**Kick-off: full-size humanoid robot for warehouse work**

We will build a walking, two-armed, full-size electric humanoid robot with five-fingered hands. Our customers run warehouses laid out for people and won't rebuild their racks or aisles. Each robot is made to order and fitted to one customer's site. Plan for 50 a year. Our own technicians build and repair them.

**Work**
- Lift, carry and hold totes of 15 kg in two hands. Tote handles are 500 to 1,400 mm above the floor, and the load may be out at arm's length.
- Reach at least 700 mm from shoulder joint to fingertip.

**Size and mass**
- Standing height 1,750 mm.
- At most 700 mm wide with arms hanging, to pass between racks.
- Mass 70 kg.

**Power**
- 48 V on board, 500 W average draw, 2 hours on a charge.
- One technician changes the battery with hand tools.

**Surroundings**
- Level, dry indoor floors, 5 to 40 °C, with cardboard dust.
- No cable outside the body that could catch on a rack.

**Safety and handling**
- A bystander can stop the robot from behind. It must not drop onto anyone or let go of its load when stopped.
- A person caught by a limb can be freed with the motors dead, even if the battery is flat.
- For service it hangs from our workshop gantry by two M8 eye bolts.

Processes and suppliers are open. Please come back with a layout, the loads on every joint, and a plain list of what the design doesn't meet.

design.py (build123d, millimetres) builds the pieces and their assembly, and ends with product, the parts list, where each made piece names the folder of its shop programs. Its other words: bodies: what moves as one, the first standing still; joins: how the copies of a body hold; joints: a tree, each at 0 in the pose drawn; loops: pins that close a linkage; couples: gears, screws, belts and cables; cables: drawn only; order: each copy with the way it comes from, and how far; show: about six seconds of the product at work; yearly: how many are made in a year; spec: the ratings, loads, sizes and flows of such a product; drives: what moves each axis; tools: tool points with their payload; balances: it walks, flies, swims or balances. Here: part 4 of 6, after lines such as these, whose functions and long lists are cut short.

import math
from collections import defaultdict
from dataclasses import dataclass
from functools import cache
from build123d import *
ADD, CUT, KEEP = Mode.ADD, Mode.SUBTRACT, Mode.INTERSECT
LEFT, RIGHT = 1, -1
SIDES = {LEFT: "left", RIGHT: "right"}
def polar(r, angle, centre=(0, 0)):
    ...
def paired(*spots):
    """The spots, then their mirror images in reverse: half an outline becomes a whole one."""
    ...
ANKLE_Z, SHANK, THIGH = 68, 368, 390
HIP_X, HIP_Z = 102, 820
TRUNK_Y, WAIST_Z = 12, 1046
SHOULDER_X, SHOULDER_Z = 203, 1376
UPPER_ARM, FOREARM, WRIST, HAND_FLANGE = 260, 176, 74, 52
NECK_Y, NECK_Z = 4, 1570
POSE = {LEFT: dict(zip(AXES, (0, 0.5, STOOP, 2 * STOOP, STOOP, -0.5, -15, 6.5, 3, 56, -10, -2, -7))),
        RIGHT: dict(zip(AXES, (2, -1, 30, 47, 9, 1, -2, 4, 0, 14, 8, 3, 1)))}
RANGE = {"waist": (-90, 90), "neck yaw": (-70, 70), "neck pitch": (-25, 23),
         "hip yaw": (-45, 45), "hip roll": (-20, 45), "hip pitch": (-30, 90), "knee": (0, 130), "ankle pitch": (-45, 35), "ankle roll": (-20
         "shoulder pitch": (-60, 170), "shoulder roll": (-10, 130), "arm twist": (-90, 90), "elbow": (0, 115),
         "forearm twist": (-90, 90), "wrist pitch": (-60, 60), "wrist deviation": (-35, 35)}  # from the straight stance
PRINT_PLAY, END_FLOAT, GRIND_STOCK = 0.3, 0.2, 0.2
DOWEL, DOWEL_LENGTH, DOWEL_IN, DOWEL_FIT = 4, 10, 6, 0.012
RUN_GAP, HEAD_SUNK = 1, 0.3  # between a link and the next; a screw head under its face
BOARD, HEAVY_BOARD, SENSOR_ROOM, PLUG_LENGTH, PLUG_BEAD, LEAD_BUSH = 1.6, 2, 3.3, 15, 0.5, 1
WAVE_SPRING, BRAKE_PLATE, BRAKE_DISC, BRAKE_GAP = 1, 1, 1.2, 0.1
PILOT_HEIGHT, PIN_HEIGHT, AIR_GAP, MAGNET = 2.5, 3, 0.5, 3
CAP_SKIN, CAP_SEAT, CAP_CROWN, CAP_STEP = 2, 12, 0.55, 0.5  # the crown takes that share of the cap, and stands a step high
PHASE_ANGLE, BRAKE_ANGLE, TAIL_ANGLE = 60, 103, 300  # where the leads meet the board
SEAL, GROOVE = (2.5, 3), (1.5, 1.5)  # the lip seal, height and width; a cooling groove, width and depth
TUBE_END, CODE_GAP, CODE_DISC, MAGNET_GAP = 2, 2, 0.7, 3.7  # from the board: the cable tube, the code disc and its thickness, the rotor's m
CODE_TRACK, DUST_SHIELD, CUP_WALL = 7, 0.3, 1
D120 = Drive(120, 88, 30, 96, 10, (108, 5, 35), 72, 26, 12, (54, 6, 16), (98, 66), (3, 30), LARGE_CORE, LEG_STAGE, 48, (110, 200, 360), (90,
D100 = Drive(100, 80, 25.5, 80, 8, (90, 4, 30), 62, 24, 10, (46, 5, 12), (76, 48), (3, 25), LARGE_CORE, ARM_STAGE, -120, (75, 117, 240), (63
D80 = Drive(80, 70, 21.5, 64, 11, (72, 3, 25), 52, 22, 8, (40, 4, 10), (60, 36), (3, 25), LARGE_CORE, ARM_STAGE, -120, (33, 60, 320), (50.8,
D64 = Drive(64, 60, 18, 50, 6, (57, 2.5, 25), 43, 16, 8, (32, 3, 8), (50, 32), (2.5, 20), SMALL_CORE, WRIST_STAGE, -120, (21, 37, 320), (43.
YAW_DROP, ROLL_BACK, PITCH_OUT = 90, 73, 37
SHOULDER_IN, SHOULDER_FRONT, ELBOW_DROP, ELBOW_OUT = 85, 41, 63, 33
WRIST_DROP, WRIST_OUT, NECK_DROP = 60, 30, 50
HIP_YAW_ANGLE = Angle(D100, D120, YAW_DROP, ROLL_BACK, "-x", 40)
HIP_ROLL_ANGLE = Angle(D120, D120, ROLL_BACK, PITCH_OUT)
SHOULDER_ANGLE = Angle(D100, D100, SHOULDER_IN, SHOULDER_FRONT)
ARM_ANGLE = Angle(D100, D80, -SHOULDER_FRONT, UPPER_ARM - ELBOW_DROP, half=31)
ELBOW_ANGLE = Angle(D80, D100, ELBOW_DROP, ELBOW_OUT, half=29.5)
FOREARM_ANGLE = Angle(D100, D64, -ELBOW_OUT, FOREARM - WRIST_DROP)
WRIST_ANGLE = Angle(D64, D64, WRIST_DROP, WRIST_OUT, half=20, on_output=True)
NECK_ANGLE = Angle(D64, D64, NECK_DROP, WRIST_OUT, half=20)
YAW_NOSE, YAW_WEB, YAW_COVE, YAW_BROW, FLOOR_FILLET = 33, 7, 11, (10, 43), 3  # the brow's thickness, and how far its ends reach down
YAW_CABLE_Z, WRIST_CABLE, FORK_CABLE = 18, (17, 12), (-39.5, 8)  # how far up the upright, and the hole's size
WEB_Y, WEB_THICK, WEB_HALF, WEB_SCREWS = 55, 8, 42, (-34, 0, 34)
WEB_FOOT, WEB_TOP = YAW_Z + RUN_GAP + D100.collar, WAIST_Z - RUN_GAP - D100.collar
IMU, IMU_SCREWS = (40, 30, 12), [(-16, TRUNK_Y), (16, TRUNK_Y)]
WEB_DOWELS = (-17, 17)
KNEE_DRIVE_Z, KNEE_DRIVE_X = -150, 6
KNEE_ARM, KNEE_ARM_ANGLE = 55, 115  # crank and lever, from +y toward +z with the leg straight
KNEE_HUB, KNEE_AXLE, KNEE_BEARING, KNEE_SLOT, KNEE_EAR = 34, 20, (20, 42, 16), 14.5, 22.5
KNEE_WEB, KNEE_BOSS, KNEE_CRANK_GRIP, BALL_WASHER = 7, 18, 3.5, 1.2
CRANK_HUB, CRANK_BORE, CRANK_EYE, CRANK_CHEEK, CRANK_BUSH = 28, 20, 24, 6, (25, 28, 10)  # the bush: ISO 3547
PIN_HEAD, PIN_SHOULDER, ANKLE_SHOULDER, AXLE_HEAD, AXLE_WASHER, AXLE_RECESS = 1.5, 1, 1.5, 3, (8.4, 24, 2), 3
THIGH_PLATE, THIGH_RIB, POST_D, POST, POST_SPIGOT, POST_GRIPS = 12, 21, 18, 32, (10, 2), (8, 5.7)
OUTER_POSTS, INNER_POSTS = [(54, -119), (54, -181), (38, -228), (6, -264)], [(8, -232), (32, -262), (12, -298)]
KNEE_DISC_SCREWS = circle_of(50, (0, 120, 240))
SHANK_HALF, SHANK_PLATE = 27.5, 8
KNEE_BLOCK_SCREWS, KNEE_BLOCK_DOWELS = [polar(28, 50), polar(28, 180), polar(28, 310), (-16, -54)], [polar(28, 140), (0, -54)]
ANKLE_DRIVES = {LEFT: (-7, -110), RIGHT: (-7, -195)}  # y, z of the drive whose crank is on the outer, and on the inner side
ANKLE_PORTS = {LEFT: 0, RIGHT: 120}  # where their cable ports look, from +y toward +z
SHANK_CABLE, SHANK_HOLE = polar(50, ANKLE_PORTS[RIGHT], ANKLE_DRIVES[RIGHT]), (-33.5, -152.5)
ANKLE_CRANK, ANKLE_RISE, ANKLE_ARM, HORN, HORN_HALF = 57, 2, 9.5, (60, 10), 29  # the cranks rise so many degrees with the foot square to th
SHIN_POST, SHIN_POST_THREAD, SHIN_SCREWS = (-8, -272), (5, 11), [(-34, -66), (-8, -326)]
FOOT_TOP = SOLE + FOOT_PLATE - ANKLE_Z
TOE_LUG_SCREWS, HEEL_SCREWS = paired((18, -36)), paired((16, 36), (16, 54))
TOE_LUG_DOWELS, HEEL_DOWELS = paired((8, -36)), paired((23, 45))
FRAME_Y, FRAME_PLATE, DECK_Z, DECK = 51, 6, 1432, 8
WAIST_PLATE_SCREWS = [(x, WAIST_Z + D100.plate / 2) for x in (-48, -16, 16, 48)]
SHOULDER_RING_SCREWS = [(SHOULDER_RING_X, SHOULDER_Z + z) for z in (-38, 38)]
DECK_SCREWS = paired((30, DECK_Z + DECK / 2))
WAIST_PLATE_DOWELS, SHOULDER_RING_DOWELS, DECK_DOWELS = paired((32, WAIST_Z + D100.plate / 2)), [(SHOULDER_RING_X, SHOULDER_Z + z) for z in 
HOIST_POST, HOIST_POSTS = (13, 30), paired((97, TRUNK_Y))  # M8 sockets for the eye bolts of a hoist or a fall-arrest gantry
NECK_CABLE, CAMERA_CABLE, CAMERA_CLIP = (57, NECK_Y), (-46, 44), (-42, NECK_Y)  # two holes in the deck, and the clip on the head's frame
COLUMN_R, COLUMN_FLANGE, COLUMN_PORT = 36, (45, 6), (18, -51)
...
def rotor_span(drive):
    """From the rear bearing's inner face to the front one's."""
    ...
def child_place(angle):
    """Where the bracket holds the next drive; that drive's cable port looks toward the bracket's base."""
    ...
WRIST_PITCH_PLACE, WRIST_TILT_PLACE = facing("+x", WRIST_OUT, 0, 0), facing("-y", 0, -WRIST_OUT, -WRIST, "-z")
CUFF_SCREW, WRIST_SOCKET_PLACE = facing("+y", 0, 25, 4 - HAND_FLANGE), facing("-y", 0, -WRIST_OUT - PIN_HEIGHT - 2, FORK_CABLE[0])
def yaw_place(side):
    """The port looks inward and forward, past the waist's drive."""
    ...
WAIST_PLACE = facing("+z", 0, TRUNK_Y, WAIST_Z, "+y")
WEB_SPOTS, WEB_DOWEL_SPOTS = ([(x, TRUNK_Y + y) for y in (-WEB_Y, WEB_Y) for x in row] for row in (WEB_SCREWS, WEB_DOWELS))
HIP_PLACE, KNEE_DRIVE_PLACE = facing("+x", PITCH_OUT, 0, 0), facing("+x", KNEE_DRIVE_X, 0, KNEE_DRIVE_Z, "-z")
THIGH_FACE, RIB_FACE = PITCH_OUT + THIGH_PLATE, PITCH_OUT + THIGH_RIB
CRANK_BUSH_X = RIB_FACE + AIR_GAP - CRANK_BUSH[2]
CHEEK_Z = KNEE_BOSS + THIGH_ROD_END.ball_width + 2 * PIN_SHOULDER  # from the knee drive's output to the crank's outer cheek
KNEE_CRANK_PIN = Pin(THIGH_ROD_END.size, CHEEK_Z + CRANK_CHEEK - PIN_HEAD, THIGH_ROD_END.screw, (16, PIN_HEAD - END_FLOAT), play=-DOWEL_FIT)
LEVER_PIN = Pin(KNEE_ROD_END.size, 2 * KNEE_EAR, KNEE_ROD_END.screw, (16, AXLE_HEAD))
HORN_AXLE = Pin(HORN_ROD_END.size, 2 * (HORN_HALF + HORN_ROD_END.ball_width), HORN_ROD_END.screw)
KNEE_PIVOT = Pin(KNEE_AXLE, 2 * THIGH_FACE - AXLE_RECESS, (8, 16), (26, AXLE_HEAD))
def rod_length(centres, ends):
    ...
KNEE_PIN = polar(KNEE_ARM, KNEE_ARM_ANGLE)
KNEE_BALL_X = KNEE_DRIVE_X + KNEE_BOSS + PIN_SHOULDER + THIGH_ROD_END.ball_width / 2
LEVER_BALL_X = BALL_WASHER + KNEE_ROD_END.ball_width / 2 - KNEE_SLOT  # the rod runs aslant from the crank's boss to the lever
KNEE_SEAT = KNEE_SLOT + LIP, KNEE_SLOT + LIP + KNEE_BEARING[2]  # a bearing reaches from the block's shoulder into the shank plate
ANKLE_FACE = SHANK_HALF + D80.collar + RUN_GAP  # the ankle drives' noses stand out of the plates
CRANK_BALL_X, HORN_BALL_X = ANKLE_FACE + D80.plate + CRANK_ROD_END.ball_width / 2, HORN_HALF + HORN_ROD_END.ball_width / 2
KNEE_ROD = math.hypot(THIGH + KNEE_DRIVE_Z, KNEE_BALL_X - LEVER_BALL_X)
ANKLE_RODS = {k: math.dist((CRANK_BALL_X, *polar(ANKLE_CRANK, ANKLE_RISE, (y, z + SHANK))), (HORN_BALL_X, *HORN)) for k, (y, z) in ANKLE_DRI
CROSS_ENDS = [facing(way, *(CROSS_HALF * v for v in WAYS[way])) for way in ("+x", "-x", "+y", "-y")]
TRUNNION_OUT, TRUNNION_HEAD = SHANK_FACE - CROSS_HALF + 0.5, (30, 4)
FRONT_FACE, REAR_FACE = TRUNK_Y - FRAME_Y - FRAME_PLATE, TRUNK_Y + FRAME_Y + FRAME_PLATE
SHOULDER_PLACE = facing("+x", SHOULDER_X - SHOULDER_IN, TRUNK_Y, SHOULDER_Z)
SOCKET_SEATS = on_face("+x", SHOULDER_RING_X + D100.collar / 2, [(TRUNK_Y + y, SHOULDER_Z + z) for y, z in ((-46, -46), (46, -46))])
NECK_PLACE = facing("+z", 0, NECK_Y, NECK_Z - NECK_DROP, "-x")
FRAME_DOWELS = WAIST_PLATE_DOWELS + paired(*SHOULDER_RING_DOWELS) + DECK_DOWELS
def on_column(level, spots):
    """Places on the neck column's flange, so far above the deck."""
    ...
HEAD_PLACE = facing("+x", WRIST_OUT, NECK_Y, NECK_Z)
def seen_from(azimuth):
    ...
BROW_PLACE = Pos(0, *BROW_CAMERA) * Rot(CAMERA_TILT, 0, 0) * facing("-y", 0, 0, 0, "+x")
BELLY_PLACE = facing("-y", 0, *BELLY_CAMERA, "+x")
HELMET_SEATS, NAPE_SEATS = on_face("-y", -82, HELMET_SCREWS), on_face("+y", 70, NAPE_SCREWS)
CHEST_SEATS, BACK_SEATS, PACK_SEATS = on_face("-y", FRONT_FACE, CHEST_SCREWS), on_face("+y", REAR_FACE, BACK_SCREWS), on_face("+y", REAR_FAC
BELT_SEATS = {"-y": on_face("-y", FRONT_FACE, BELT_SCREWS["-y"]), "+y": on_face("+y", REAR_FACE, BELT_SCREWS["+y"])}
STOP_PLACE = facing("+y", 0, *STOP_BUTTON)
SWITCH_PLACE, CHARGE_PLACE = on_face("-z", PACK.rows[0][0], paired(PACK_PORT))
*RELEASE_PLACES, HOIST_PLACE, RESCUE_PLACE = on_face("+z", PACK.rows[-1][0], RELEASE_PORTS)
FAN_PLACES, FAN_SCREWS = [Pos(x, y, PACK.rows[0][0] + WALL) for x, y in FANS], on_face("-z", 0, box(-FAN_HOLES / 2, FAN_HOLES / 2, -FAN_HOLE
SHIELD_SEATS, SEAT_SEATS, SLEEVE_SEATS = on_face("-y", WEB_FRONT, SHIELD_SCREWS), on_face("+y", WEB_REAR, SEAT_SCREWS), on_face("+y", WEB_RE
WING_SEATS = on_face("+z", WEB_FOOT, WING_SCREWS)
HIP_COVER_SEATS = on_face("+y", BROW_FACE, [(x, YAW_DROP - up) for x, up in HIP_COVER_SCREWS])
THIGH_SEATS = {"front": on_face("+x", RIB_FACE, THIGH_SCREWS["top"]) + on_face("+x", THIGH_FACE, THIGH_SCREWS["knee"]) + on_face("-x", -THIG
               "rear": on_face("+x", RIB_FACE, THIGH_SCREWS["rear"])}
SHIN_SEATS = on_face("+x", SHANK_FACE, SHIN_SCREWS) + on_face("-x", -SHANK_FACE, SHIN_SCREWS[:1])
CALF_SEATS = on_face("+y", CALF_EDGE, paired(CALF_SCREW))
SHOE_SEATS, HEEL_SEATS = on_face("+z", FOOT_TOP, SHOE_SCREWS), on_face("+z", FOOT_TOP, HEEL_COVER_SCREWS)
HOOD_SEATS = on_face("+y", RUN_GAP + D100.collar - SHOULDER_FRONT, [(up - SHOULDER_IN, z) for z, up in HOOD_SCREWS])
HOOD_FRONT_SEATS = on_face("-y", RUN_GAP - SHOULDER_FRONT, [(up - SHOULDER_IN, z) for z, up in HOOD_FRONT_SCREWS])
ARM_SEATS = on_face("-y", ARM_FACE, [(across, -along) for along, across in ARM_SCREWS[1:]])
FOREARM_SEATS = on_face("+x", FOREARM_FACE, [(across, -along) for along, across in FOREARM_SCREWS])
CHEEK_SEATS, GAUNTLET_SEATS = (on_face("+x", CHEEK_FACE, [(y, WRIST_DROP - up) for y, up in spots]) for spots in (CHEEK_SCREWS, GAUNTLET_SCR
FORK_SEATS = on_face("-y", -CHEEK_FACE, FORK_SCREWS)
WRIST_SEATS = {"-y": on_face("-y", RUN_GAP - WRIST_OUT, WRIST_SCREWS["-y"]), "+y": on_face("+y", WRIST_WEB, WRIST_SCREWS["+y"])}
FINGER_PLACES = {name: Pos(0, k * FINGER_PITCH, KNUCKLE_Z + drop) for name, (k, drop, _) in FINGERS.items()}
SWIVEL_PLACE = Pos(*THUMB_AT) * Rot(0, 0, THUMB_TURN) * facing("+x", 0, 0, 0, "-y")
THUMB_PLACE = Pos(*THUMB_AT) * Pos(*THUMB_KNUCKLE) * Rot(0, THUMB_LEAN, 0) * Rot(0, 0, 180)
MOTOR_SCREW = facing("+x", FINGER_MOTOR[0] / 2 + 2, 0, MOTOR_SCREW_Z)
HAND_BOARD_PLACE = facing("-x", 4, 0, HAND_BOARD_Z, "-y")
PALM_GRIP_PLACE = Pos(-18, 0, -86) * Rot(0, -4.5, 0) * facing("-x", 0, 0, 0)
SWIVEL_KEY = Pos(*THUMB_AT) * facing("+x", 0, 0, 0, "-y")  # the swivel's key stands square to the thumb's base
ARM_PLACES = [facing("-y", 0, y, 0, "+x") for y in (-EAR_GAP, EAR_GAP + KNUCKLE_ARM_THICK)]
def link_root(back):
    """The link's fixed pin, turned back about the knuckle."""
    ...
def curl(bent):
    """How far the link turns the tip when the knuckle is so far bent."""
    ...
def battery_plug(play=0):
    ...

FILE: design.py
def make_battery():
    """Slides onto two pins, which lead its plug into the dock; it stands off the frame on its four feet."""
    (w, deep, h), face = BATTERY, REAR_FACE + BATTERY_GAP
    with BuildPart() as part:
        pad("z", BATTERY_Z - h / 2, BATTERY_Z + h / 2, oblong(-w / 2, w / 2, face, face + deep, 8))
        pad("y", REAR_FACE, face, [foot for x, z in BATTERY_SCREWS for foot in lobes((x, z, 8), (x, z + math.copysign(24, BATTERY_Z - z), 8))])
        screw_holes(on_face("+y", face, BATTERY_SCREWS), 5, BATTERY_GAP)
        bores(on_face("-y", face, BATTERY_PINS), BATTERY_PIN[0] + END_FLOAT, BATTERY_PIN[1] - FRAME_PLATE, 1)
        pad("y", REAR_FACE - 12, face, battery_plug())
    return part.part


def make_battery_dock():
    back = REAR_FACE - FRAME_PLATE
    with BuildPart() as part:
        pad("y", back - 4, back, lobes(*((*spot, 6) for spot in DOCK_SCREWS)))
        pad("y", back - DOCK_DEEP, back, battery_plug(4))
        pocket("y", back - 7, back, battery_plug(PRINT_PLAY))
        screw_holes(on_face("+y", back, DOCK_SCREWS), 3, 4)
    return part.part


def make_brake_resistor():
    (w, length, h), top = RESISTOR, WAIST_Z + D100.plate
    with BuildPart() as part:
        pad("z", top, top + 2, lobes(*((*spot, 5) for spot in RESISTOR_SCREWS)))
        pad("y", TRUNK_Y - length / 2, TRUNK_Y + length / 2, oblong(RESISTOR_X - w / 2, RESISTOR_X + w / 2, top, top + h, 1))
        screw_holes(on_face("+z", top + 2, RESISTOR_SCREWS), 3, 2)
    return part.part


def make_fan():
    side, high = FAN
    with BuildPart() as part:
        pad("z", 0, high, oblong(-side / 2, side / 2, -side / 2, side / 2, 3))
        turned(ring(side / 2, side - 2, 0, high), mode=CUT)
        pad("z", high - 3, high, oblong(-side / 2, side / 2, -1, 1) + oblong(-1, 1, -side / 2, side / 2))
        tapped(FAN_SCREWS, 3, 7, through=True)
    return part.part


def make_computer():
    """A graphics module on its carrier, under a finned sink with a fan."""
    (w, deep, h), back = COMPUTER, REAR_FACE - FRAME_PLATE
    with BuildPart() as part:
        pad("y", back - deep, back, oblong(-w / 2, w / 2, COMPUTER_Z - h / 2, COMPUTER_Z + h / 2, 5))
        pocket("y", back - deep, back - deep + 24, [face for x in range(-45, 46, 10) for face in oblong(x - 3, x + 3, 0, 2000)])
        pad("y", back - deep, back - deep + 15, discs(70, (0, COMPUTER_Z)))
        tapped(on_face("+y", back, COMPUTER_SCREWS), 3, 7, through=True)
    return part.part


def make_contactor():
    back = REAR_FACE - FRAME_PLATE
    with BuildPart() as part:
        pad("y", back - 4, back, lobes((0, CONTACTOR_Z, 20), (*CONTACTOR_SCREWS[0], 6), (0, CONTACTOR_Z, 20), (*CONTACTOR_SCREWS[1], 6)))
        pad("y", back - 48, back, discs(39, (0, CONTACTOR_Z)))
        pad("y", back - 54, back, discs(8, *paired((10, CONTACTOR_Z))))
        screw_holes(on_face("+y", back, CONTACTOR_SCREWS), 5, 4)
    return part.part


def make_panel_unit(recess):
    """A push switch or a socket, for a 16 mm hole; z = 0 is the panel's face."""
    with BuildPart() as part:
        turned([(0, -22), (7, -22), (7, -12), (8, -12), (8, 0), (9.5, 0), (9.5, 2, 1), (6, 2), (6, 2 - recess), (0, 2 - recess)])
    return part.part


def make_stop_button():
    """A 16 mm mushroom switch; z = 0 is the panel's face."""
    with BuildPart() as part:
        turned([(0, -28), (7, -28), (7, -12), (8, -12), (8, 0), (11, 0), (11, 5), (7, 5), (7, 10), (15, 10), (15, 20, 5), (0, 20)])
    return part.part


# ---------------------------------------------------------------- where each copy sits, and in which order

PLACES, BODIES = defaultdict(list), defaultdict(list)
JOINS, JOINTS, COUPLES, LOOPS, DRIVES, TOOLS, CABLES, ORDER = ([] for _ in range(8))
HOME, FLIP = Location(), Rot(180, 0, 0)


@dataclass
class Link:
    """It takes places and points as drawn for the left side."""
    body: str
    frame: Location
    side: int = LEFT

    def way(self, way):
        x, y, z = WAYS[way] if isinstance(way, str) else way
        return (self.frame * Pos(self.side * x, y, z)).position - self.frame.position

    def point(self, spot):
        return self.frame.position + self.way(spot)

    def at(self, place):
        plane = Plane(place)
        return Plane(self.point(plane.origin), x_dir=self.way(plane.x_dir), z_dir=self.way(plane.z_dir)).location

    def child(self, body, spot, way, angle):
        """The next link, turned by angle about that way through that spot."""
        x, y, z = WAYS[way] if isinstance(way, str) else way
        spot = Vector(spot)
        return Link(body, self.frame * Location((self.side * spot.X, spot.Y, spot.Z), (x, self.side * y, self.side * z), angle), self.side)

    def hinge(self, name, body, spot, way, angle=0, limits=None):
        span = {"range": [limit - angle for limit in limits]} if limits else {}
        JOINTS.append({"name": name, "type": "hinge", "on": self.body, "moves": body, "at": self.point(spot), "axis": self.way(way) * self.side, **span})
        return self.child(body, spot, way, angle)

    def axis(self, name, body, spot, way):
        side = SIDES[self.side]
        return self.hinge(f"{side} {name}", f"{side} {body}", spot, way, POSE[self.side][name], RANGE[name])


def copy_of(piece, link, at):
    PLACES[piece].append(at)
    name = f"{piece}-{len(PLACES[piece])}"
    BODIES[link.body].append(name)
    return name


def step(job, names, way, travel):
    job.append({"put": names, "from": way, "travel": travel} if any("put" in s for s in job) else {"put": names})


def fit(job, piece, link, places, end=1, travel=40, **joins):
    """Copies that come along their own z, from its upper (1) or lower (-1) end. Keywords name joins: press=other."""
    places = places if isinstance(places, list) else [places]
    names, ways = [copy_of(piece, link, link.at(at)) for at in places], [link.way(Plane(at).z_dir) * end for at in places]
    for way in [way for k, way in enumerate(ways) if way not in ways[:k]]:
        step(job, [name for name, own in zip(names, ways) if own == way], way, travel)
    JOINS.extend([name, other, how] for how, other in joins.items() for name in names)
    return names[0]


def hang(job, piece, link, way, travel=100, place=HOME, **joins):
    """A piece that is drawn in the link's own frame; {} in its name stands for the side."""
    name = copy_of(piece.format(SIDES[link.side]), link, link.frame * place)
    step(job, [name], link.way(way), travel)
    JOINS.extend([name, other, how] for how, other in joins.items())
    return name


def bond(job, piece, inset, link, to):
    return hang(job, piece, link, Plane(seen_from(inset.azimuth)).z_dir, 60, glue=to)


def bring(job, name, steps, way, travel=100):
    """A group that was built aside."""
    ORDER.append({"group": name, "steps": steps})
    step(job, ["@" + name], way, travel)


def by_path(job, link, *moves):
    """The last step takes several straight moves, from its place outward."""
    job[-1] = {"put": job[-1]["put"], "path": [link.way(move) for move in moves]}


def screws(job, link, places, size, length, kind="Cap", depth=8):
    fit(job, f"{kind} screw M{size}x{length}", link, places, travel=length + depth)


def dowels(job, link, places, holder):
    """Pins pressed into the face of the piece that is there first."""
    fit(job, "Dowel pin", link, [at * Pos(0, 0, -DOWEL_IN) for at in places], travel=12, press=holder)


def cover_screws(job, link, seats, depth=8):
    screws(job, link, [at * Pos(0, 0, COVER_GRIP) for at in seats], 3, 8, "Button", depth)


def tapping_screws(job, link, seats, grip):
    length = next(length for length in (9.5, 13, 16) if length - grip >= 6)
    fit(job, f"Tapping screw 2.9x{length}", link, [at * FLIP * Pos(0, 0, grip) for at in seats], travel=20)


def bearing(job, size, inner_link, outer_link, places, end, shaft, seat, seated="press"):
    rings = [copy_of(f"Bearing {size} {part}", link, link.at(at)) for part, link, at in zip(("inner", "outer"), (inner_link, outer_link), places)]
    step(job, rings, inner_link.way(Plane(places[0]).z_dir) * end, 40)
    JOINS.extend([name, other, how] for name, other, how in zip(rings, (shaft, seat), ("press", seated)) if other)


OPEN_PORTS = []


def plug_up():
    """Plugs in the tails that reach their drives only now that the limb is on."""
    ORDER.extend(OPEN_PORTS)
    OPEN_PORTS.clear()


def install(job, joint, drive, link, at, moving, out, share=(1, None), follows=None, cap="Drive cap", plug_last=False, aside=None, tail=True):
    """Builds a drive and bolts it into its ring. at: its output's place on the link that carries it; out: the same on the link that it turns; aside: its way into a channel;
    tail: whether a cable goes on from it."""
    core, stage, d, (rear, front) = drive.core, drive.stage, drive.d, rotor_span(drive)
    rotor, bench, lead = Link(joint + " rotor", link.frame, link.side), [], follows or joint
    axis = next(j["axis"] * (1 if j["on"] == link.body else -1) for j in JOINTS if j["name"] == lead)
    JOINTS.append({"name": rotor.body, "type": "hinge", "on": link.body, "moves": rotor.body, "at": link.point(at.position), "axis": axis})

    def z(level):
        return at * Pos(0, 0, level)

    housing = fit(bench, f"Housing {d}", link, at)
    stator = fit(bench, f"Stator {d}", link, at, -1, glue=housing)
    shaft_job = []
    shaft = fit(shaft_job, f"Rotor shaft {d}", rotor, at)
    magnets = fit(shaft_job, f"Magnet ring {d}", rotor, z(rear + 1), glue=shaft)
    bearing(shaft_job, core.bearing, rotor, link, [z(front)] * 2, 1, shaft, housing, "glue")
    bearing(shaft_job, core.bearing, rotor, link, [z(rear - core.width)] * 2, -1, shaft, None)
    bring(bench, rotor.body, shaft_job, -link.way(Plane(at).z_dir), 60)
    fit(bench, f"Wave spring {core.name}", link, z(rear - core.width - WAVE_SPRING), -1)
    shield = fit(bench, f"End shield {d}", link, at, -1)
    x, y = phase_spot(stage)  # a drive is the same on either side, not mirrored
    fit(bench, f"Lead bush {stage.name}", link, at * Pos(x, link.side * y, drive.shield_z - stage.brake), -1, press=shield)
    brake = [copy_of(f"{part} {stage.name}", own, own.at(z(drive.shield_z))) for part, own in (("Brake hub", rotor), ("Brake disc", rotor), ("Brake", link))]
    step(bench, brake, -link.way(Plane(at).z_dir), 40)
    JOINS.append([brake[0], shaft, "press"])
    fit(bench, f"Rotor encoder ring {core.name}", rotor, z(drive.board_z + MAGNET_GAP), -1, glue=brake[0])
    fit(bench, f"Encoder cover {core.name}", link, z(drive.board_z + SENSOR_ROOM - DUST_SHIELD), -1, glue=brake[2])
    gear = [copy_of(f"Reducer {part} {d}", own, own.at(place)) for part, own, place in (("ring", link, at), ("input", rotor, at), ("output", moving, out))]
    splines = [] if drive is D120 else [copy_of(f"Circular spline {d}", link, link.at(at))]
    step(bench, [*gear, *splines, copy_of(f"Shaft seal {d}", moving, moving.at(out))], link.way(Plane(at).z_dir), 40)
    JOINS.extend([[(splines or gear)[0], housing, "press"], [gear[1], shaft, "press"]])
    fit(bench, f"Lip seal {d}", link, z(-RUN_GAP - SEAL[1]), press=gear[0])
    tube = fit(bench, f"Cable tube {d}", moving, out, -1, drive.length, press=gear[2])
    fit(bench, f"Joint encoder ring {core.name}", moving, out * Pos(0, 0, drive.board_z), -1, glue=tube)
    board = fit(bench, f"Driver board {stage.name}", link, z(drive.board_z) * FLIP)  # its tail hangs out of the output's bore from here on
    screws(bench, link, [at * p for p in on_face("-z", drive.board_z - BOARD, board_spots(stage))], stage.screw, stage.screw_length)
    if tail:
        over = z(drive.board_z - BOARD) * Rot(0, 0, link.side * TAIL_ANGLE) * FLIP
        bridge, tie = fit(bench, f"Tail bridge {stage.name}", link, over, glue=board), copy_of(f"Tail tie {stage.name}", link, link.at(over))
        bench.append({"put": [tie], "in_place": "tied"})
        JOINS.append([tie, bridge, "tie"])
    lid = fit(bench, f"{cap} {d}", link, at, -1)
    if cap == "Pierced cap":
        fit(bench, f"Grommet {CAP_SKIN}", link, z(-drive.length), -1, snap=lid)
    screws(bench, link, [at * p for p in on_face("-z", CAP_SEAT - drive.length, cap_spots(drive))], *drive.cap_screw)
    bring(job, joint + " drive", bench, -link.way(Plane(at).z_dir), drive.collar + 12)
    if aside:
        by_path(job, link, Plane(at).z_dir * -(drive.collar + 6), aside)
    screws(job, link, [at * p for p in on_face("+z", drive.mount_z, mount_spots(drive))], *drive.mount[1:])
    plugged = OPEN_PORTS if plug_last else bench  # the tail of the drive before is plugged in from outside; where a link hides the port, just before this one enters its ring
    plug = copy_of(f"Bus plug {d}", link, link.at(at))
    plugged.append({"put": [plug], "from": -link.way(Plane(at).x_dir), "travel": 25})
    JOINS.append([plug, lid, "snap"])
    COUPLES.append({"follows": rotor.body, "drive": lead, "ratio": drive.ratio, "between": gear[1:], "unit": True})
    wire_drive(drive, link, at)
    (rated, peak, speed), (gain, partner) = drive.rating, share
    DRIVES.append({"joint": joint, "by": [stator, magnets], "rated": round(rated * gain, 1), "peak": round(peak * gain), "speed": round(speed / gain * (2 if partner else 1)), "brake": True, **({"with": partner} if partner else {})})


def bolt_on(job, drive, link, at):
    screws(job, link, [at * p for p in on_face("+z", drive.out_grip, out_spots(drive))], *drive.out[1:])


def bracket(job, piece, angle, link, at):
    """Bolts an angle bracket to an output, and gives the place of the drive that it carries."""
    name = fit(job, piece, link, at, travel=60)
    bolt_on(job, angle.parent, link, at)
    if angle is HIP_YAW_ANGLE:
        fit(job, "Cable bush", link, at * facing("+x", angle.inner + angle.thick + YAW_BROW[0], 0, YAW_CABLE_Z), press=name)
    return at * child_place(angle)


def push_rod(job, name, piece, centres, ends, way, planar=False):
    """A rod between two balls, each given as (link, place, rod end, its name); the first link carries the rod."""
    (a, b), bench = (link.point(at.position) for link, at, *_ in ends), []
    rod = Link(name, Plane((a + b) / 2, x_dir=(b - a).cross(ends[0][0].way("+x")), z_dir=b - a).location)
    kind = {"axis": ends[0][0].way("+x")} if planar else {"type": "ball", "axis": (b - a).normalized()}
    JOINTS.append({"name": name, "type": "hinge", "on": ends[0][0].body, "moves": name, "at": a, **kind})
    LOOPS.append({"between": [name, ends[1][0].body], "at": b, **kind})
    sizes = [end for _, _, end, _ in ends]
    middle = (sizes[0].length - sizes[1].length) / 2
    fit(bench, piece, rod, Pos(0, 0, middle))
    for (link, at, end, kind), sign, out, back in zip(ends, (-1, 1), ("-z", "+z"), ("+z", "-z")):
        half = (b - a).length / 2
        fit(bench, f"Lock nut M{end.size}", rod, facing(out, 0, 0, middle + sign * rod_length(centres, sizes) / 2))
        pair = [copy_of(f"{kind} rod end", rod, rod.at(facing("+y", 0, 0, sign * half, back))), copy_of(f"{kind} ball", link, link.at(at))]
        step(bench, pair, rod.way(out), 30)
    bring(job, name, bench, way, 80)


def build_pelvis(pelvis, hips, torso):
    dowels(ORDER, pelvis, on_face("+z", WEB_FOOT, WEB_DOWEL_SPOTS), hang(ORDER, "Pelvis plate", pelvis, "+z"))
    fit(ORDER, "Inertial unit", pelvis, Pos(0, TRUNK_Y, WEB_FOOT))
    screws(ORDER, pelvis, on_face("+z", WEB_FOOT + IMU[2], IMU_SCREWS), 3, 20)
    for side, hip in hips.items():
        install(ORDER, f"{SIDES[side]} hip yaw", D100, pelvis, yaw_place(side), hip, YAW_OUT, cap="Pierced cap", plug_last=True, tail=False)
    for y in (-WEB_Y, WEB_Y):
        web = hang(ORDER, "Pelvis web", pelvis, "+z", place=Pos(0, TRUNK_Y + y, 0))
        dowels(ORDER, pelvis, on_face("+z", WEB_TOP, [(x, TRUNK_Y + y) for x in WEB_DOWELS]), web)
        screws(ORDER, pelvis, on_face("-z", WEB_FOOT - 3.5, [(x, TRUNK_Y + y) for x in WEB_SCREWS]), 4, 12)
        if y < 0:
            hang(ORDER, "Pelvis shield", pelvis, "-y")
            tapping_screws(ORDER, pelvis, SHIELD_SEATS, WEB_THICK)
    waist = []
    hang(waist, "Waist ring", pelvis, "+z")
    install(waist, "waist", D100, pelvis, WAIST_PLACE, torso, WAIST_PLACE, cap="Pierced cap", plug_last=True)
    bring(ORDER, "waist", waist, WAYS["+z"])
    screws(ORDER, pelvis, on_face("+z", WEB_TOP + 3.5, WEB_SPOTS), 4, 12)
    plug_up()
    # Each leg's feed is threaded now, lugs first, through its bracket's bush, the yaw drive and the waist, while the pelvis is open at both sides, behind and on top.
    for hip in hips.values():
        bracket(ORDER, "Hip yaw bracket", HIP_YAW_ANGLE, hip, YAW_OUT)
    for side, name in SIDES.items():
        half, wing = Link(pelvis.body, HOME, side), []
        hang(wing, "Wing liner {}", half, (-1, 0.5, -0.5), glue=hang(wing, "Pelvis wing {}", half, "+z"))
        bring(ORDER, f"{name} wing", wing, half.way("+x"), 130)
        cover_screws(ORDER, half, WING_SEATS, 120)
    hang(ORDER, "Waist sleeve", pelvis, "+z")
    by_path(ORDER, pelvis, (0, 1.8, 0), (0, 0, 30), (0, -3, 0), (0, 0, 60))
    hang(ORDER, "Pelvis back", pelvis, "+y")
    cover_screws(ORDER, pelvis, SLEEVE_SEATS + SEAT_SEATS)


def build_foot(job, cross, foot):
    plate = hang(job, "Foot plate", foot, "+z")
    dowels(job, foot, on_face("+z", FOOT_TOP, TOE_LUG_DOWELS + HEEL_DOWELS), plate)
    for piece, way, y, spots in (("Toe lug", "+y", -SHANK_HALF, TOE_LUG_SCREWS), ("Heel block", "-y", SHANK_HALF, HEEL_SCREWS)):
        fit(job, "Ankle bush", foot, facing(way, 0, y, 0), travel=15, press=hang(job, piece, foot, "+z"))
        screws(job, foot, on_face("-z", FOOT_TOP - 2.7, spots), 5, 12)
    hang(job, "Ankle cross", cross, "+z")
    trunnions(job, cross, CROSS_ENDS[2:])
    fit(job, "Horn axle", foot, facing("+x", (END_FLOAT - HORN_AXLE.stack) / 2, *HORN), travel=90)
    shoe = hang(job, "Shoe {}", foot, "+z")
    hang(job, "Heel cover", foot, "+y")
    tapping_screws(job, foot, SHOE_SEATS + HEEL_SEATS, 2.7)
    bond(job, "Toe cap {}", TOE_CAP, foot, shoe)
    bond(job, "Shoe trim {}", SHOE_TRIM, foot, shoe)
    hang(job, "Sole", foot, "-z", glue=plate)


def trunnions(job, cross, ends):
    fit(job, "Trunnion", cross, ends)
    screws(job, cross, [at * Pos(0, 0, TRUNNION_OUT - 0.5) for at in ends], 5, 25)


def pinned_crank(job, piece, crank, out, arm):
    bench = []
    fit(bench, piece + " pin", crank, out * Pos(arm, 0, PIN_HEAD), -1, press=fit(bench, piece, crank, out))
    bring(job, crank.body, bench, crank.way(Plane(out).z_dir), 40)


def crank_angle(shank, foot, sign):
    reach = foot.point((sign * HORN_BALL_X, *HORN)) - shank.point((sign * CRANK_BALL_X, *ANKLE_DRIVES[sign]))
    back, down = reach.dot(shank.way("+y")), reach.dot(shank.way("-z"))
    return math.degrees(math.atan2(down, back) - math.acos((ANKLE_CRANK ** 2 + reach.length ** 2 - ANKLE_RODS[sign] ** 2) / (2 * ANKLE_CRANK * math.hypot(back, down))))


def build_shank(job, shank, cross, foot):
    side, other, cranks = SIDES[shank.side], SIDES[-shank.side], {}
    block = hang(job, "Knee block", shank, "+z")
    dowels(job, shank, on_face("+x", SHANK_HALF, KNEE_BLOCK_DOWELS) + on_face("-x", -SHANK_HALF, KNEE_BLOCK_DOWELS), block)
    # Both drives work both ankle axes and share their torque between them: pitch / 126 + roll / 78 is 1 at most, in N m.
    # No crank comes near dead centre: its lever is 27 or more at every pair of the two ranges, so 60 N m put at most 2.2 kN in a rod and 350 MPa in the horn axle.
    # The controller gives the full roll from -25 to 30 of pitch, and tapers it to 10 at the pitch's ends, where the rods come near the shank plates.
    for (sign, (y, z)), way, hand, joint, partner, gain, rod in zip(ANKLE_DRIVES.items(), ("+x", "-x"), (side, other), ("pitch", "roll"), ("roll", "pitch"),
                                                                     (2 * HORN[0] / ANKLE_CRANK, 2 * HORN_BALL_X / ANKLE_CRANK), ("long", "short")):
        face, plate, name = sign * ANKLE_FACE, [], f"{side} {rod} crank"
        shank.hinge(name, name, (face, y, z), "-x")
        crank = cranks[rod] = shank.child(name, (0, y, z), "-x", crank_angle(shank, foot, sign))
        out = facing(way, face, 0, 0, "+y")
        hang(plate, f"Shank plate {hand}", shank, way)
        install(plate, f"{side} ankle {joint}", D80, shank, ANKLE_PLACES[sign], crank, out, (gain, f"{side} ankle {partner}"), name, plug_last=sign == LEFT, tail=sign == LEFT)
        fit(plate, "Ankle bush", shank, facing(way, sign * SHANK_HALF, 0, -SHANK) * FLIP, press=plate[0]["put"][0])
        if sign == LEFT:
            fit(plate, f"Grommet {SHANK_PLATE}", shank, facing(way, SHANK_HALF, *SHANK_HOLE), snap=plate[0]["put"][0])
        pinned_crank(plate, "Ankle crank", crank, out, ANKLE_CRANK)
        bolt_on(plate, D80, crank, out)
        bring(job, f"{side} shank {rod} side", plate, shank.way(way))
        if sign == LEFT:
            fit(job, "Shin post", shank, facing("-x", 0, *SHIN_POST))
        screws(job, shank, on_face(way, sign * (SHANK_HALF + 2.7), KNEE_BLOCK_SCREWS + [SHIN_POST]), 5, 12)
    sole = []
    build_foot(sole, cross, foot)
    bring(job, f"{side} foot", sole, cross.way("-z"))
    trunnions(job, cross, CROSS_ENDS[:2])
    for sign, way, rod in ((LEFT, "+x", "long"), (RIGHT, "-x", "short")):
        ends = [(cranks[rod], facing(way, sign * CRANK_BALL_X, ANKLE_CRANK, 0), CRANK_ROD_END, "Crank"), (foot, facing(way, sign * HORN_BALL_X, *HORN), HORN_ROD_END, "Horn")]
        push_rod(job, f"{side} {rod} rod", f"Ankle rod {rod}", ANKLE_RODS[sign], ends, (shank.way(way) + foot.way(way) * 2).normalized())
        for link, at, end, _ in ends:
            screws(job, link, at * Pos(0, 0, end.ball_width / 2), *end.screw, "Button")
    return block

def build_leg(pelvis, hip):
    side = SIDES[hip.side]
    drum = hip.axis("hip roll", "hip drum", (0, 0, 0), "-y")
    thigh = drum.axis("hip pitch", "thigh", (0, 0, 0), "-x")
    shank = thigh.axis("knee", "shank", (0, 0, -THIGH), "+x")
    cross = shank.axis("ankle pitch", "ankle cross", (0, 0, -SHANK), "-x")
    foot = cross.axis("ankle roll", "foot", (0, 0, 0), "-y")
    crank = thigh.hinge(f"{side} knee crank", f"{side} knee crank", (0, 0, KNEE_DRIVE_Z), "+x", POSE[hip.side]["knee"])

    roll = YAW_OUT * child_place(HIP_YAW_ANGLE)
    install(ORDER, f"{side} hip roll", D120, hip, roll, drum, ROLL_OUT)
    pitch = bracket(ORDER, "Hip roll bracket", HIP_ROLL_ANGLE, drum, ROLL_OUT)
    install(ORDER, f"{side} hip pitch", D120, drum, pitch, thigh, HIP_PLACE, aside=(0, 0, -130))
    hang(ORDER, "Hip cover", hip, "+y", 120)
    cover_screws(ORDER, hip, HIP_COVER_SEATS, 80)

    leg, mount, girder = [], [], []
    block = build_shank(leg, shank, cross, foot)
    ends = [(crank, facing("+x", KNEE_BALL_X, *KNEE_PIN), THIGH_ROD_END, "Thigh"), (shank, facing("+x", LEVER_BALL_X, *KNEE_PIN), KNEE_ROD_END, "Knee")]
    push_rod(leg, f"{side} knee rod", "Knee rod", KNEE_ROD, ends, thigh.way("-y"), planar=True)
    for sign, way in ((LEFT, "+x"), (RIGHT, "-x")):
        fit(leg, "Ball spacer" if sign == LEFT else "Ball washer", shank, facing(way, LEVER_BALL_X + sign * KNEE_ROD_END.ball_width / 2, *KNEE_PIN))
        by_path(leg, thigh, (0, -50, 0))
        x = sign * KNEE_SEAT[0]
        bearing(leg, "3004", thigh, shank, [facing(way, x, 0, -THIGH), facing(way, x, 0, 0)], 1, None, block)
        leg.insert(1, leg.pop())  # the bearings go in before the plates that retain them
    fit(leg, "Lever pin", shank, facing("-x", KNEE_EAR, *KNEE_PIN), -1, 50)
    screws(leg, shank, facing("-x", -KNEE_EAR, *KNEE_PIN), *LEVER_PIN.screw, "Button")
    fit(leg, "Knee sleeve", thigh, facing("+x", -KNEE_SEAT[0], 0, -THIGH))
    leg.insert(2, leg.pop())  # between the two bearings
    out = Plane((KNEE_DRIVE_X, 0, 0), x_dir=(0, *KNEE_PIN), z_dir=WAYS["+x"]).location
    hang(mount, "Knee drive mount {}", thigh, "+x")
    install(mount, f"{side} knee", D120, thigh, KNEE_DRIVE_PLACE, crank, out, follows=crank.body, plug_last=True)
    pinned_crank(mount, "Knee crank", crank, out, KNEE_ARM)
    screws(mount, crank, [out * at for at in on_face("+z", KNEE_CRANK_GRIP, out_spots(D120))], 6, 12, "Button")
    fit(mount, "Thigh post", thigh, on_face("-x", POST - PITCH_OUT, INNER_POSTS))
    hang(mount, "Knee cheek {}", thigh, "-x")
    screws(mount, thigh, on_face("-x", -PITCH_OUT - POST_GRIPS[1], INNER_POSTS), 6, 50)
    fit(leg, "Knee spacer", thigh, [facing("+x", KNEE_SEAT[1], 0, -THIGH), facing("-x", -KNEE_SEAT[1], 0, -THIGH)])
    bring(leg, f"{side} knee mount", mount, thigh.way("-x"))
    fit(leg, "Crank cheek", crank, out * Pos(0, 0, CHEEK_Z))
    screws(leg, crank, out * Pos(KNEE_ARM, 0, CHEEK_Z + CRANK_CHEEK), *KNEE_CRANK_PIN.screw, "Button")
    fit(leg, "Thigh post", thigh, on_face("+x", PITCH_OUT - POST, OUTER_POSTS))
    fit(girder, "Crank bush", thigh, facing("+x", CRANK_BUSH_X, 0, KNEE_DRIVE_Z), press=hang(girder, "Thigh frame {}", thigh, "+x"))
    bring(leg, f"{side} thigh frame", girder, thigh.way("+x"))
    screws(leg, thigh, on_face("+x", PITCH_OUT + POST_GRIPS[0], OUTER_POSTS), 6, 50)
    fit(leg, "Knee axle", thigh, facing("-x", THIGH_FACE, 0, -THIGH), -1, 110)  # it slides in; its screw clamps plates, spacers, inner rings and sleeve
    washer = facing("-x", AXLE_RECESS - THIGH_FACE, 0, -THIGH)
    fit(leg, "Axle washer", thigh, washer)
    screws(leg, thigh, washer * Pos(0, 0, AXLE_WASHER[2]), *KNEE_PIVOT.screw, "Button")
    for at in (facing("+x", THIGH_FACE, 0, -THIGH), facing("-x", -THIGH_FACE, 0, -THIGH)):
        disc(leg, "Knee cap", thigh, at, KNEE_DISC_SCREWS)
    bring(ORDER, f"{side} leg", leg, thigh.way("+x"), 140)
    bolt_on(ORDER, D120, thigh, HIP_PLACE)
    plug_up()
    disc(ORDER, "Joint disc", thigh, facing("+x", THIGH_FACE, 0, 0, "-z"), DISC_SCREWS)

    front, back, shin = [], [], []
    bond(front, "Thigh panel {}", THIGH_PANEL, thigh, hang(front, "Thigh shell {}", thigh, "-y"))
    cover = hang(back, "Thigh back {}", thigh, "+y")
    for edge, inset in THIGH_TRIMS.items():
        bond(back, f"Thigh {edge} trim {{}}", inset, thigh, cover)
    cover = hang(shin, "Shin shell {}", shank, "-y")
    bond(shin, "Calf panel {}", CALF_PANEL, shank, cover)
    bond(shin, "Calf trim {}", CALF_TRIM, shank, cover)
    knee_pad = hang(shin, "Knee pad {}", shank, "-y", glue=cover)
    for piece in ("Knee cushion", "Knee inset"):
        hang(shin, piece, shank, "-y", glue=knee_pad)
    for name, job, link, way, seats in (("thigh shell", front, thigh, "-y", THIGH_SEATS["front"]), ("thigh back", back, thigh, "+y", THIGH_SEATS["rear"]), ("shin shell", shin, shank, "-y", SHIN_SEATS)):
        bring(ORDER, f"{side} {name}", job, link.way(way), 150)
        cover_screws(ORDER, link, seats)
    hang(ORDER, "Calf cover", shank, "+y")
    cover_screws(ORDER, shank, CALF_SEATS, 20)
    wire_leg(pelvis, hip, drum, thigh, shank, roll, pitch)


def disc(job, piece, link, at, spots):
    name = fit(job, piece, link, at)
    cover_screws(job, link, [at * p for p in on_face("+z", 0, spots)])
    return name


def finger_drive(job, joint, link, at, moving, out, motor="Finger motor"):
    unit = [copy_of(motor, link, link.at(at)), copy_of("Finger hub", moving, moving.at(out))]
    step(job, unit, link.way(Plane(at).z_dir), 40)
    DRIVES.append({"joint": joint, "by": unit, "rated": 1.2, "peak": 2.5, "speed": 75, "brake": True})
    return unit


def build_digit(job, name, link, seat, tip, flex, spread=0, bent=0):
    """A finger with its drive; the link across the first bone curls the tip as the knuckle bends."""
    at = seat * Rot(0, bent - spread, 0)
    bench, way, middle, pins = [], Plane(at).y_dir, at * Pos(0, 0, -PHALANX) * Rot(0, curl(bent), 0), FINGER_MOTOR[1] / 2
    root, end = seat * Pos(link_root(spread)), middle * Pos(LINK_END[0], 0, LINK_END[1])
    bone, last, bar = (Link(name + part, link.frame, link.side) for part in ("", " tip", " link"))
    link.hinge(name, name, at.position, way, bent, (0, flex))
    bone.hinge(last.body, last.body, middle.position, way)
    link.hinge(bar.body, bar.body, root.position, way)
    LOOPS.append({"between": [bar.body, last.body], "at": link.point(end.position), "axis": link.way(way)})
    motor, _ = finger_drive(bench, name, link, seat, bone, at, "Thumb motor" if spread else "Finger motor")
    down = link.way(-Plane(at).z_dir)
    step(bench, [copy_of("Finger link", bar, bar.at(Plane(root.position - way * FINGER_LINK[1] / 2, x_dir=end.position - root.position, z_dir=way).location))], down, 40)
    fit(bench, "Pin 2x10", link, root * facing("+y", 0, -pins, 0), press=motor)
    fingertip = fit(bench, f"Fingertip {tip}", last, middle, -1)
    fit(bench, "Pin 2x10", last, end * facing("+y", 0, -pins, 0), press=fingertip)
    ears = []
    phalanx = fit(ears, "Phalanx", bone, at)
    knuckle_arms(ears, bone, at, phalanx, "-x")
    bring(bench, name + " phalanx", ears, link.way(Plane(seat).x_dir), 40)
    fit(bench, "Pin 2x16", bone, middle * facing("+y", 0, -8, 0), press=phalanx)
    knuckle_shaft(bench, bone, at, phalanx)
    fit(bench, "Finger pad", last, middle * facing("-x", -TIP_FLAT, 0, FINGER_PAD[0] / 2 + 5 - TIPS[tip]), travel=10, glue=fingertip)
    bring(job, name, bench, link.way(-Plane(seat).z_dir), 50)
    screws(job, link, seat * MOTOR_SCREW, 2, 5)


def knuckle_arms(job, link, at, holder, way):
    """Each comes in between the ears from that way, and is pushed sideways into its bed."""
    for place, inward in zip(ARM_PLACES, (3, -3)):
        fit(job, "Knuckle arm", link, at * place * Rot(0, 0, 90 - 90 * link.side), glue=holder)
        by_path(job, link, *((at * Pos(move)).position - at.position for move in (Vector(0, inward, 0), Vector(WAYS[way]) * 30)))


def knuckle_shaft(job, link, at, holder):
    shaft = copy_of("Knuckle shaft", link, link.at(at))
    step(job, [shaft], link.way(Plane(at).y_dir), 30)
    JOINS.append([shaft, holder, "glue"])


def build_hand(job, wrist_end):
    side, hand = SIDES[wrist_end.side], wrist_end.child(wrist_end.body, (0, 0, -HAND_FLANGE), "+z", 0)
    palm = hang(job, "Palm {}", hand, "-z")
    fit(job, "Insert M4", hand, on_face("+z", 0, HAND_SCREWS), press=palm)  # knurled, and pressed in hot
    fit(job, "Hand board", hand, HAND_BOARD_PLACE * Rot(0, 0, 90 - 90 * hand.side))
    fork = hang(job, "Hand fork", wrist_end, "+z")
    screws(job, hand, on_face("+z", 3.5, HAND_SCREWS), 4, 10)
    socket = fit(job, "Wrist socket", wrist_end, WRIST_SOCKET_PLACE, glue=fork)
    for name, at in FINGER_PLACES.items():
        build_digit(job, f"{side} {name}", hand, at, FINGERS[name][2], FINGER_FLEX)
    # The lid closes when all leads are plugged into the board; the thumb's two have a second plug, at their motors.
    fit(job, "Palm grip", hand, PALM_GRIP_PLACE, glue=hang(job, "Palm pad {}", hand, "-x"))
    fit(job, "Tapping screw 2.2x9.5", hand, [HAND_BOARD_PLACE * Pos(*spot, BOARD + COVER_GRIP) for spot in HAND_BOARD_HOLES])
    hang(job, "Knuckle guard {}", hand, "+x", glue=palm)
    swing, thumb = Link(f"{side} thumb swing", hand.frame, hand.side), []
    hand.hinge(swing.body, swing.body, THUMB_AT, "+z", limits=(0, THUMB_SWING))
    base = hang(thumb, "Thumb base {}", swing, "-x")
    knuckle_arms(thumb, swing, SWIVEL_KEY, base, "+z")
    finger_drive(thumb, swing.body, hand, SWIVEL_PLACE, swing, SWIVEL_KEY, "Swivel motor")
    knuckle_shaft(thumb, swing, SWIVEL_KEY, base)
    build_digit(thumb, f"{side} thumb", swing, THUMB_PLACE, "short", THUMB_FLEX, THUMB_SPREAD, THUMB_BENT)
    bring(job, swing.body, thumb, hand.way(-Plane(SWIVEL_PLACE).z_dir), 60)
    screws(job, hand, SWIVEL_PLACE * MOTOR_SCREW, 2, 5)
    wire_hand(hand, swing)
    TOOLS.append({"on": palm, "at": hand.point((-30, 0, -105)), "payload_kg": 7.5})
    return hand, socket


def build_arm(shoulder):
    side = SIDES[shoulder.side]
    arm = shoulder.axis("shoulder roll", "upper arm", (0, 0, 0), "-y")
    elbow = arm.axis("arm twist", "elbow drum", (0, 0, -UPPER_ARM), "+z")
    forearm = elbow.axis("elbow", "forearm", (0, 0, 0), "-x")
    fork = forearm.axis("forearm twist", "wrist fork", (0, 0, -FOREARM), "+z")
    wrist = fork.axis("wrist pitch", "wrist", (0, 0, 0), "-x")
    end = wrist.axis("wrist deviation", "hand", (0, 0, -WRIST), "-y")

    roll = bracket(ORDER, "Shoulder bracket", SHOULDER_ANGLE, shoulder, SHOULDER_OUT)
    install(ORDER, f"{side} shoulder roll", D100, shoulder, roll, arm, ARM_OUT)
    hood = hang(ORDER, "Shoulder hood {}", shoulder, "+y", 120)
    cover_screws(ORDER, shoulder, HOOD_SEATS)
    hang(ORDER, "Shoulder front {}", shoulder, "-y")
    by_path(ORDER, shoulder, (0, -12, 0), (130, 0, 0))
    cover_screws(ORDER, shoulder, HOOD_FRONT_SEATS)
    hang(ORDER, "Shoulder cap {}", shoulder, "+z", glue=hood)
    twist = bracket(ORDER, "Upper arm frame", ARM_ANGLE, arm, ARM_OUT)
    install(ORDER, f"{side} arm twist", D80, arm, twist, elbow, TWIST_OUT, aside=(0, 160, 0))
    face = ARM_OUT * Pos(0, 0, D100.plate)
    fit(ORDER, "Shoulder collar", arm, face, glue=disc(ORDER, "Joint disc", arm, face, DISC_SCREWS))
    by_path(ORDER, arm, (0, 0, 80))
    front = []
    cover = hang(front, "Arm shell {}", arm, "-y")
    bond(front, "Arm panel {}", ARM_PANEL, arm, cover)
    bond(front, "Arm liner {}", ARM_LINER, arm, cover)
    bring(ORDER, f"{side} arm shell", front, arm.way("-y"), 140)
    cover_screws(ORDER, arm, ARM_SEATS)
    hang(ORDER, "Arm back {}", arm, "+y")
    fit(ORDER, "Tapping screw 2.9x9.5", arm, on_face("+y", ARM_SPLIT + COVER_GRIP, ARM_TIES))
    bend = bracket(ORDER, "Elbow bracket", ELBOW_ANGLE, elbow, TWIST_OUT)
    install(ORDER, f"{side} elbow", D100, elbow, bend, forearm, ELBOW_PLACE)
    job, turn = [], ELBOW_PLACE * child_place(FOREARM_ANGLE)
    fit(job, "Forearm frame", forearm, ELBOW_PLACE)
    install(job, f"{side} forearm twist", D64, forearm, turn, fork, FORK_OUT, plug_last=True)
    bring(ORDER, f"{side} forearm", job, forearm.way("+x"))
    bolt_on(ORDER, D100, forearm, ELBOW_PLACE)
    plug_up()
    cover = hang(ORDER, "Forearm shell {}", forearm, "-z")
    by_path(ORDER, forearm, (10, 0, 0), (0, 0, -180))
    cover_screws(ORDER, forearm, FOREARM_SEATS)
    hang(ORDER, "Elbow panel {}", forearm, "+x", glue=cover)
    cheek = bracket(ORDER, "Wrist fork", WRIST_ANGLE, fork, FORK_OUT)

    job = []
    hang(job, "Wrist frame {}", wrist, "+z")
    install(job, f"{side} wrist pitch", D64, wrist, WRIST_PITCH_PLACE, fork, cheek)
    install(job, f"{side} wrist deviation", D64, wrist, WRIST_TILT_PLACE, end, HAND_OUT)
    for piece, way in (("Wrist front {}", "-y"), ("Wrist back {}", "+y")):
        hang(job, piece, wrist, way)
        cover_screws(job, wrist, WRIST_SEATS[way])
    glove = []
    cover = hang(glove, "Gauntlet {}", fork, "-z")
    hang(glove, "Tongue panel", fork, "-x", 30, Rot(0, 0, 90 - 90 * fork.side), glue=cover)
    bring(ORDER, f"{side} gauntlet", glove, fork.way("-z"))
    by_path(ORDER, fork, (3, 0, 0), (0, 0, -130))
    cover_screws(ORDER, fork, GAUNTLET_SEATS)
    bring(ORDER, f"{side} wrist", job, wrist.way("-x"))
    by_path(ORDER, wrist, (-PIN_HEIGHT - 0.5, 0, 0), (0, 0, -120))
    bolt_on(ORDER, D64, fork, cheek)
    hang(ORDER, "Cheek cap", fork, "+x", 30, Rot(0, 0, 90 - 90 * fork.side))
    cover_screws(ORDER, fork, CHEEK_SEATS)
    job = []
    hand, socket = build_hand(job, end)
    bring(ORDER, f"{side} hand", job, end.way("-y"))
    bolt_on(ORDER, D64, end, HAND_OUT)
    fit(ORDER, "Wrist plug", end, WRIST_SOCKET_PLACE * Pos(0, 0, SOCKET_RIM), press=socket)
    for piece, way, seats in (("Cuff front", "-y", FORK_SEATS), ("Cuff back", "+y", [CUFF_SCREW])):
        hang(ORDER, piece, end, way)
        cover_screws(ORDER, end, seats)
    wire_arm(Link("torso", HOME, shoulder.side), shoulder, arm, elbow, forearm, roll, twist, bend)
    wire_wrist(forearm, fork, wrist, end, hand, turn)


def build_torso(torso, shoulders, neck, head):
    rungs = {hang(ORDER, "Waist plate", torso, "+z"): WAIST_PLATE_DOWELS}
    bolt_on(ORDER, D100, torso, WAIST_PLACE)
    hang(ORDER, "Brake resistor", torso, "+z")
    screws(ORDER, torso, on_face("+z", WAIST_Z + D100.plate + 2, RESISTOR_SCREWS), 3, 8)
    rear, front, inner = [], [], REAR_FACE - FRAME_PLATE
    frame = hang(rear, "Rear frame", torso, "+y")
    dowels(rear, torso, on_face("-y", inner, FRAME_DOWELS), frame)
    fit(rear, "Battery pin", torso, on_face("+y", inner, BATTERY_PINS), press=frame)
    hang(rear, "Battery dock", torso, "-y")
    screws(rear, torso, on_face("-y", inner - 4, DOCK_SCREWS), 3, 10)
    hang(rear, "Computer", torso, "-y")
    screws(rear, torso, on_face("+y", REAR_FACE - 3.3, COMPUTER_SCREWS), 3, 8)
    hang(rear, "Contactor", torso, "-y")
    screws(rear, torso, on_face("-y", inner - 4, CONTACTOR_SCREWS), 5, 10)
    bring(ORDER, "rear frame", rear, WAYS["+y"])
    screws(ORDER, torso, on_face("+y", REAR_FACE, WAIST_PLATE_SCREWS), 5, 16)
    for side, shoulder in shoulders.items():
        job = []
        rung = hang(job, "Shoulder ring", torso, "+z", place=Pos(0, TRUNK_Y, 0) * Rot(0, 0, 90 - 90 * side) * Pos(0, -TRUNK_Y, 0))
        rungs[rung] = [(side * x, z) for x, z in SHOULDER_RING_DOWELS]
        install(job, f"{SIDES[side]} shoulder pitch", D100, Link(torso.body, HOME, side), SHOULDER_PLACE, shoulder, SHOULDER_OUT, cap="Pierced cap", tail=False)
        bring(ORDER, f"{SIDES[side]} shoulder ring", job, WAYS["-y"])
    job = []
    fit(job, "Neck column", torso, NECK_PLACE)
    install(job, "neck yaw", D64, torso, NECK_PLACE, neck, NECK_OUT, plug_last=True)
    deck = hang(ORDER, "Neck deck", torso, "-y")
    fit(ORDER, f"Grommet {DECK}", torso, on_face("+z", DECK_Z, [NECK_CABLE, CAMERA_CABLE]), snap=deck)
    fit(ORDER, "Hoist post", torso, on_face("+z", DECK_Z + DECK, HOIST_POSTS))
    dowels(ORDER, torso, on_column(0, COLUMN_DOWELS), deck)
    bring(ORDER, "neck column", job, WAYS["+z"])
    screws(ORDER, torso, on_column(COLUMN_FLANGE[1], COLUMN_SCREWS), 3, 14)
    plug_up()
    install(ORDER, "neck pitch", D64, neck, bracket(ORDER, "Neck bracket", NECK_ANGLE, neck, NECK_OUT), head, HEAD_PLACE, tail=False)
    for rung, spots in (rungs | {deck: DECK_DOWELS}).items():
        dowels(ORDER, torso, on_face("-y", TRUNK_Y - FRAME_Y, spots), rung)
    hang(front, "Front frame", torso, "-y")
    spots = on_face("-y", FRONT_FACE, [(x, POWER_BOARD_Z + z) for x, z in POWER_BOARD_HOLES])
    fit(front, "Board spacer", torso, spots)
    fit(front, "Tilt switch", torso, POWER_BOARD_PLACE * Pos(0, 0, HEAVY_BOARD), glue=fit(front, "Power board", torso, POWER_BOARD_PLACE))
    screws(front, torso, [at * Pos(0, 0, STANDOFF + HEAVY_BOARD) for at in spots], 3, 14)
    spots = paired((CAMERA_SCREWS / 2, BELLY_CAMERA[1]), (CAMERA_SCREWS / 2, LAMP_Z))
    fit(front, "Camera spacer", torso, on_face("-y", FRONT_FACE, spots))
    camera(front, torso, BELLY_PLACE)
    fit(front, "Status lamp", torso, facing("-y", 0, BELLY_CAMERA[0], LAMP_Z, "+x"))
    screws(front, torso, on_face("+y", FRONT_FACE + FRAME_PLATE, spots), 3, 50)
    bring(ORDER, "front frame", front, WAYS["-y"])
    screws(ORDER, torso, on_face("-y", FRONT_FACE, WAIST_PLATE_SCREWS), 5, 16)
    for way, y in (("-y", FRONT_FACE), ("+y", REAR_FACE)):
        screws(ORDER, torso, on_face(way, y, paired(*SHOULDER_RING_SCREWS) + DECK_SCREWS), 4, 16)
    sleeve = hang(ORDER, "Neck sleeve", torso, "+z", 140)
    cover_screws(ORDER, torso, on_column(COLUMN_FLANGE[1], NECK_SLEEVE_SCREWS))
    hang(ORDER, "Collar", torso, "+z", 150, glue=sleeve)

    job, halves = [], [Link(torso.body, HOME, side) for side in SIDES]
    chest = hang(job, "Chest shell", torso, "-y")
    for piece in ("Chest plate", "Light bar", "Belly frame"):
        frame = hang(job, piece, torso, "-y", glue=chest)
    hang(job, "Belly panel", torso, "-y", glue=frame)
    for half in halves:
        bond(job, "Flank panel {}", FLANK, half, chest)
        bond(job, "Flank trim {}", FLANK_TRIM, half, chest)
        bond(job, "Armhole trim {}", ARMHOLE, half, chest)
        hang(ORDER, "Shoulder socket {}", half, "+x")
        cover_screws(ORDER, half, SOCKET_SEATS)
    bring(ORDER, "chest", job, WAYS["-y"], 200)
    tapping_screws(ORDER, torso, CHEST_SEATS, FRAME_PLATE)
    hang(ORDER, "Belt front", torso, "-y")
    tapping_screws(ORDER, torso, BELT_SEATS["-y"], FRAME_PLATE)
    hang(ORDER, "Back shell", torso, "+y")
    hang(ORDER, "Belt back", torso, "+y")
    cover_screws(ORDER, torso, BACK_SEATS + BELT_SEATS["+y"], 45)
    hang(ORDER, "Battery", torso, "+y")
    screws(ORDER, torso, on_face("+y", REAR_FACE + BATTERY_GAP, BATTERY_SCREWS), 5, 10)
    job = []
    hang(job, "Battery cover", torso, "+y")
    for piece, at in (("Stop button", STOP_PLACE), ("Main switch", SWITCH_PLACE), ("Charging socket", CHARGE_PLACE), ("Release socket", RESCUE_PLACE), ("Hoist socket", HOIST_PLACE), *(("Release button", at) for at in RELEASE_PLACES)):
        fit(job, piece, torso, at)
        fit(job, "Panel nut", torso, at * Pos(0, 0, -WALL) * FLIP, travel=28)
    fit(job, "Fan", torso, FAN_PLACES)
    by_path(job, torso, (0, 0, 2), (0, -90, 0))
    screws(job, torso, [fan * at * Pos(0, 0, WALL) for fan in FAN_PLACES for at in FAN_SCREWS], 3, 8, "Button")
    bring(ORDER, "battery cover", job, WAYS["+y"], 130)
    cover_screws(ORDER, torso, PACK_SEATS, 130)


def camera(job, link, at):
    fit(job, "Camera window", link, at * Pos(0, 0, CAMERA[2] - 1.5), glue=fit(job, "Depth camera", link, at))

def build_head(head):
    job = []
    hang(job, "Head frame", head, "+x")
    camera(job, head, BROW_PLACE)
    screws(job, head, [BROW_PLACE * at for at in on_face("-z", -4, paired((CAMERA_SCREWS / 2, 0)))], 3, 8)
    hang(job, "Head cheek", head, "+x")
    tapping_screws(job, head, on_face("-x", WRIST_OUT, HEAD_CHEEK_SCREWS), D64.plate)
    bring(ORDER, "head frame", job, WAYS["+x"])
    by_path(ORDER, head, (PIN_HEIGHT + 1, 0, 0), (0, 0, 100))
    bolt_on(ORDER, D64, head, HEAD_PLACE)
    helmet = hang(ORDER, "Helmet", head, "-y", 200)
    tapping_screws(ORDER, head, HELMET_SEATS, 4)
    hang(ORDER, "Face shield", head, "-y", 130, glue=helmet)
    for side in SIDES:
        half = Link(head.body, HOME, side)
        bond(ORDER, "Ear trim {}", EAR_TRIM, half, bond(ORDER, "Ear cover {}", EAR, half, helmet))
    hang(ORDER, "Helmet back", head, "+y")
    fit(ORDER, "Tapping screw 2.9x9.5", head, [at * Pos(0, 0, COVER_GRIP) for at in NAPE_SEATS])


# Where each link sits on the output that turns it.
YAW_OUT, ROLL_OUT = facing("-z", 0, 0, YAW_DROP, "+y"), facing("-y", 0, ROLL_BACK, 0, "+x")
SHOULDER_OUT, ARM_OUT, TWIST_OUT = facing("+x", -SHOULDER_IN, 0, 0, "-y"), facing("-y", 0, -SHOULDER_FRONT, 0, "-z"), facing("-z", 0, 0, ELBOW_DROP, "+x")
ELBOW_PLACE, FORK_OUT, HAND_OUT = facing("+x", ELBOW_OUT, 0, 0, "-z"), facing("-z", 0, 0, WRIST_DROP, "+x"), facing("-y", 0, -WRIST_OUT, 0)
NECK_OUT = facing("+z", 0, NECK_Y, NECK_Z - NECK_DROP, "+x")
ANKLE_PLACES = {sign: Plane((sign * ANKLE_FACE, *spot), x_dir=(0, *polar(-1, ANKLE_PORTS[sign])), z_dir=(sign, 0, 0)).location for sign, spot in ANKLE_DRIVES.items()}
POWER_BOARD_PLACE = facing("-y", 0, FRONT_FACE - STANDOFF, POWER_BOARD_Z, "+x")


def build_robot():
    pelvis, torso, neck, head = (Link(body, HOME) for body in ("pelvis", "torso", "neck", "head"))
    pelvis.hinge("waist", torso.body, WAIST_PLACE.position, "+z", limits=RANGE["waist"])
    torso.hinge("neck yaw", neck.body, NECK_PLACE.position, "+z", limits=RANGE["neck yaw"])
    neck.hinge("neck pitch", head.body, (0, NECK_Y, NECK_Z), "+x", limits=RANGE["neck pitch"])
    hips = {side: Link(pelvis.body, HOME, side).axis("hip yaw", "hip", (HIP_X, TRUNK_Y, HIP_Z), "+z") for side in SIDES}
    shoulders = {side: Link(torso.body, HOME, side).axis("shoulder pitch", "shoulder", (SHOULDER_X, TRUNK_Y, SHOULDER_Z), "-x") for side in SIDES}
    build_pelvis(pelvis, hips, torso)
    for hip in hips.values():
        build_leg(pelvis, hip)
    build_torso(torso, shoulders, neck, head)
    for shoulder in shoulders.values():
        build_arm(shoulder)
    build_head(head)
    wire_trunk(pelvis, torso)
    wire_head(torso, neck, head)
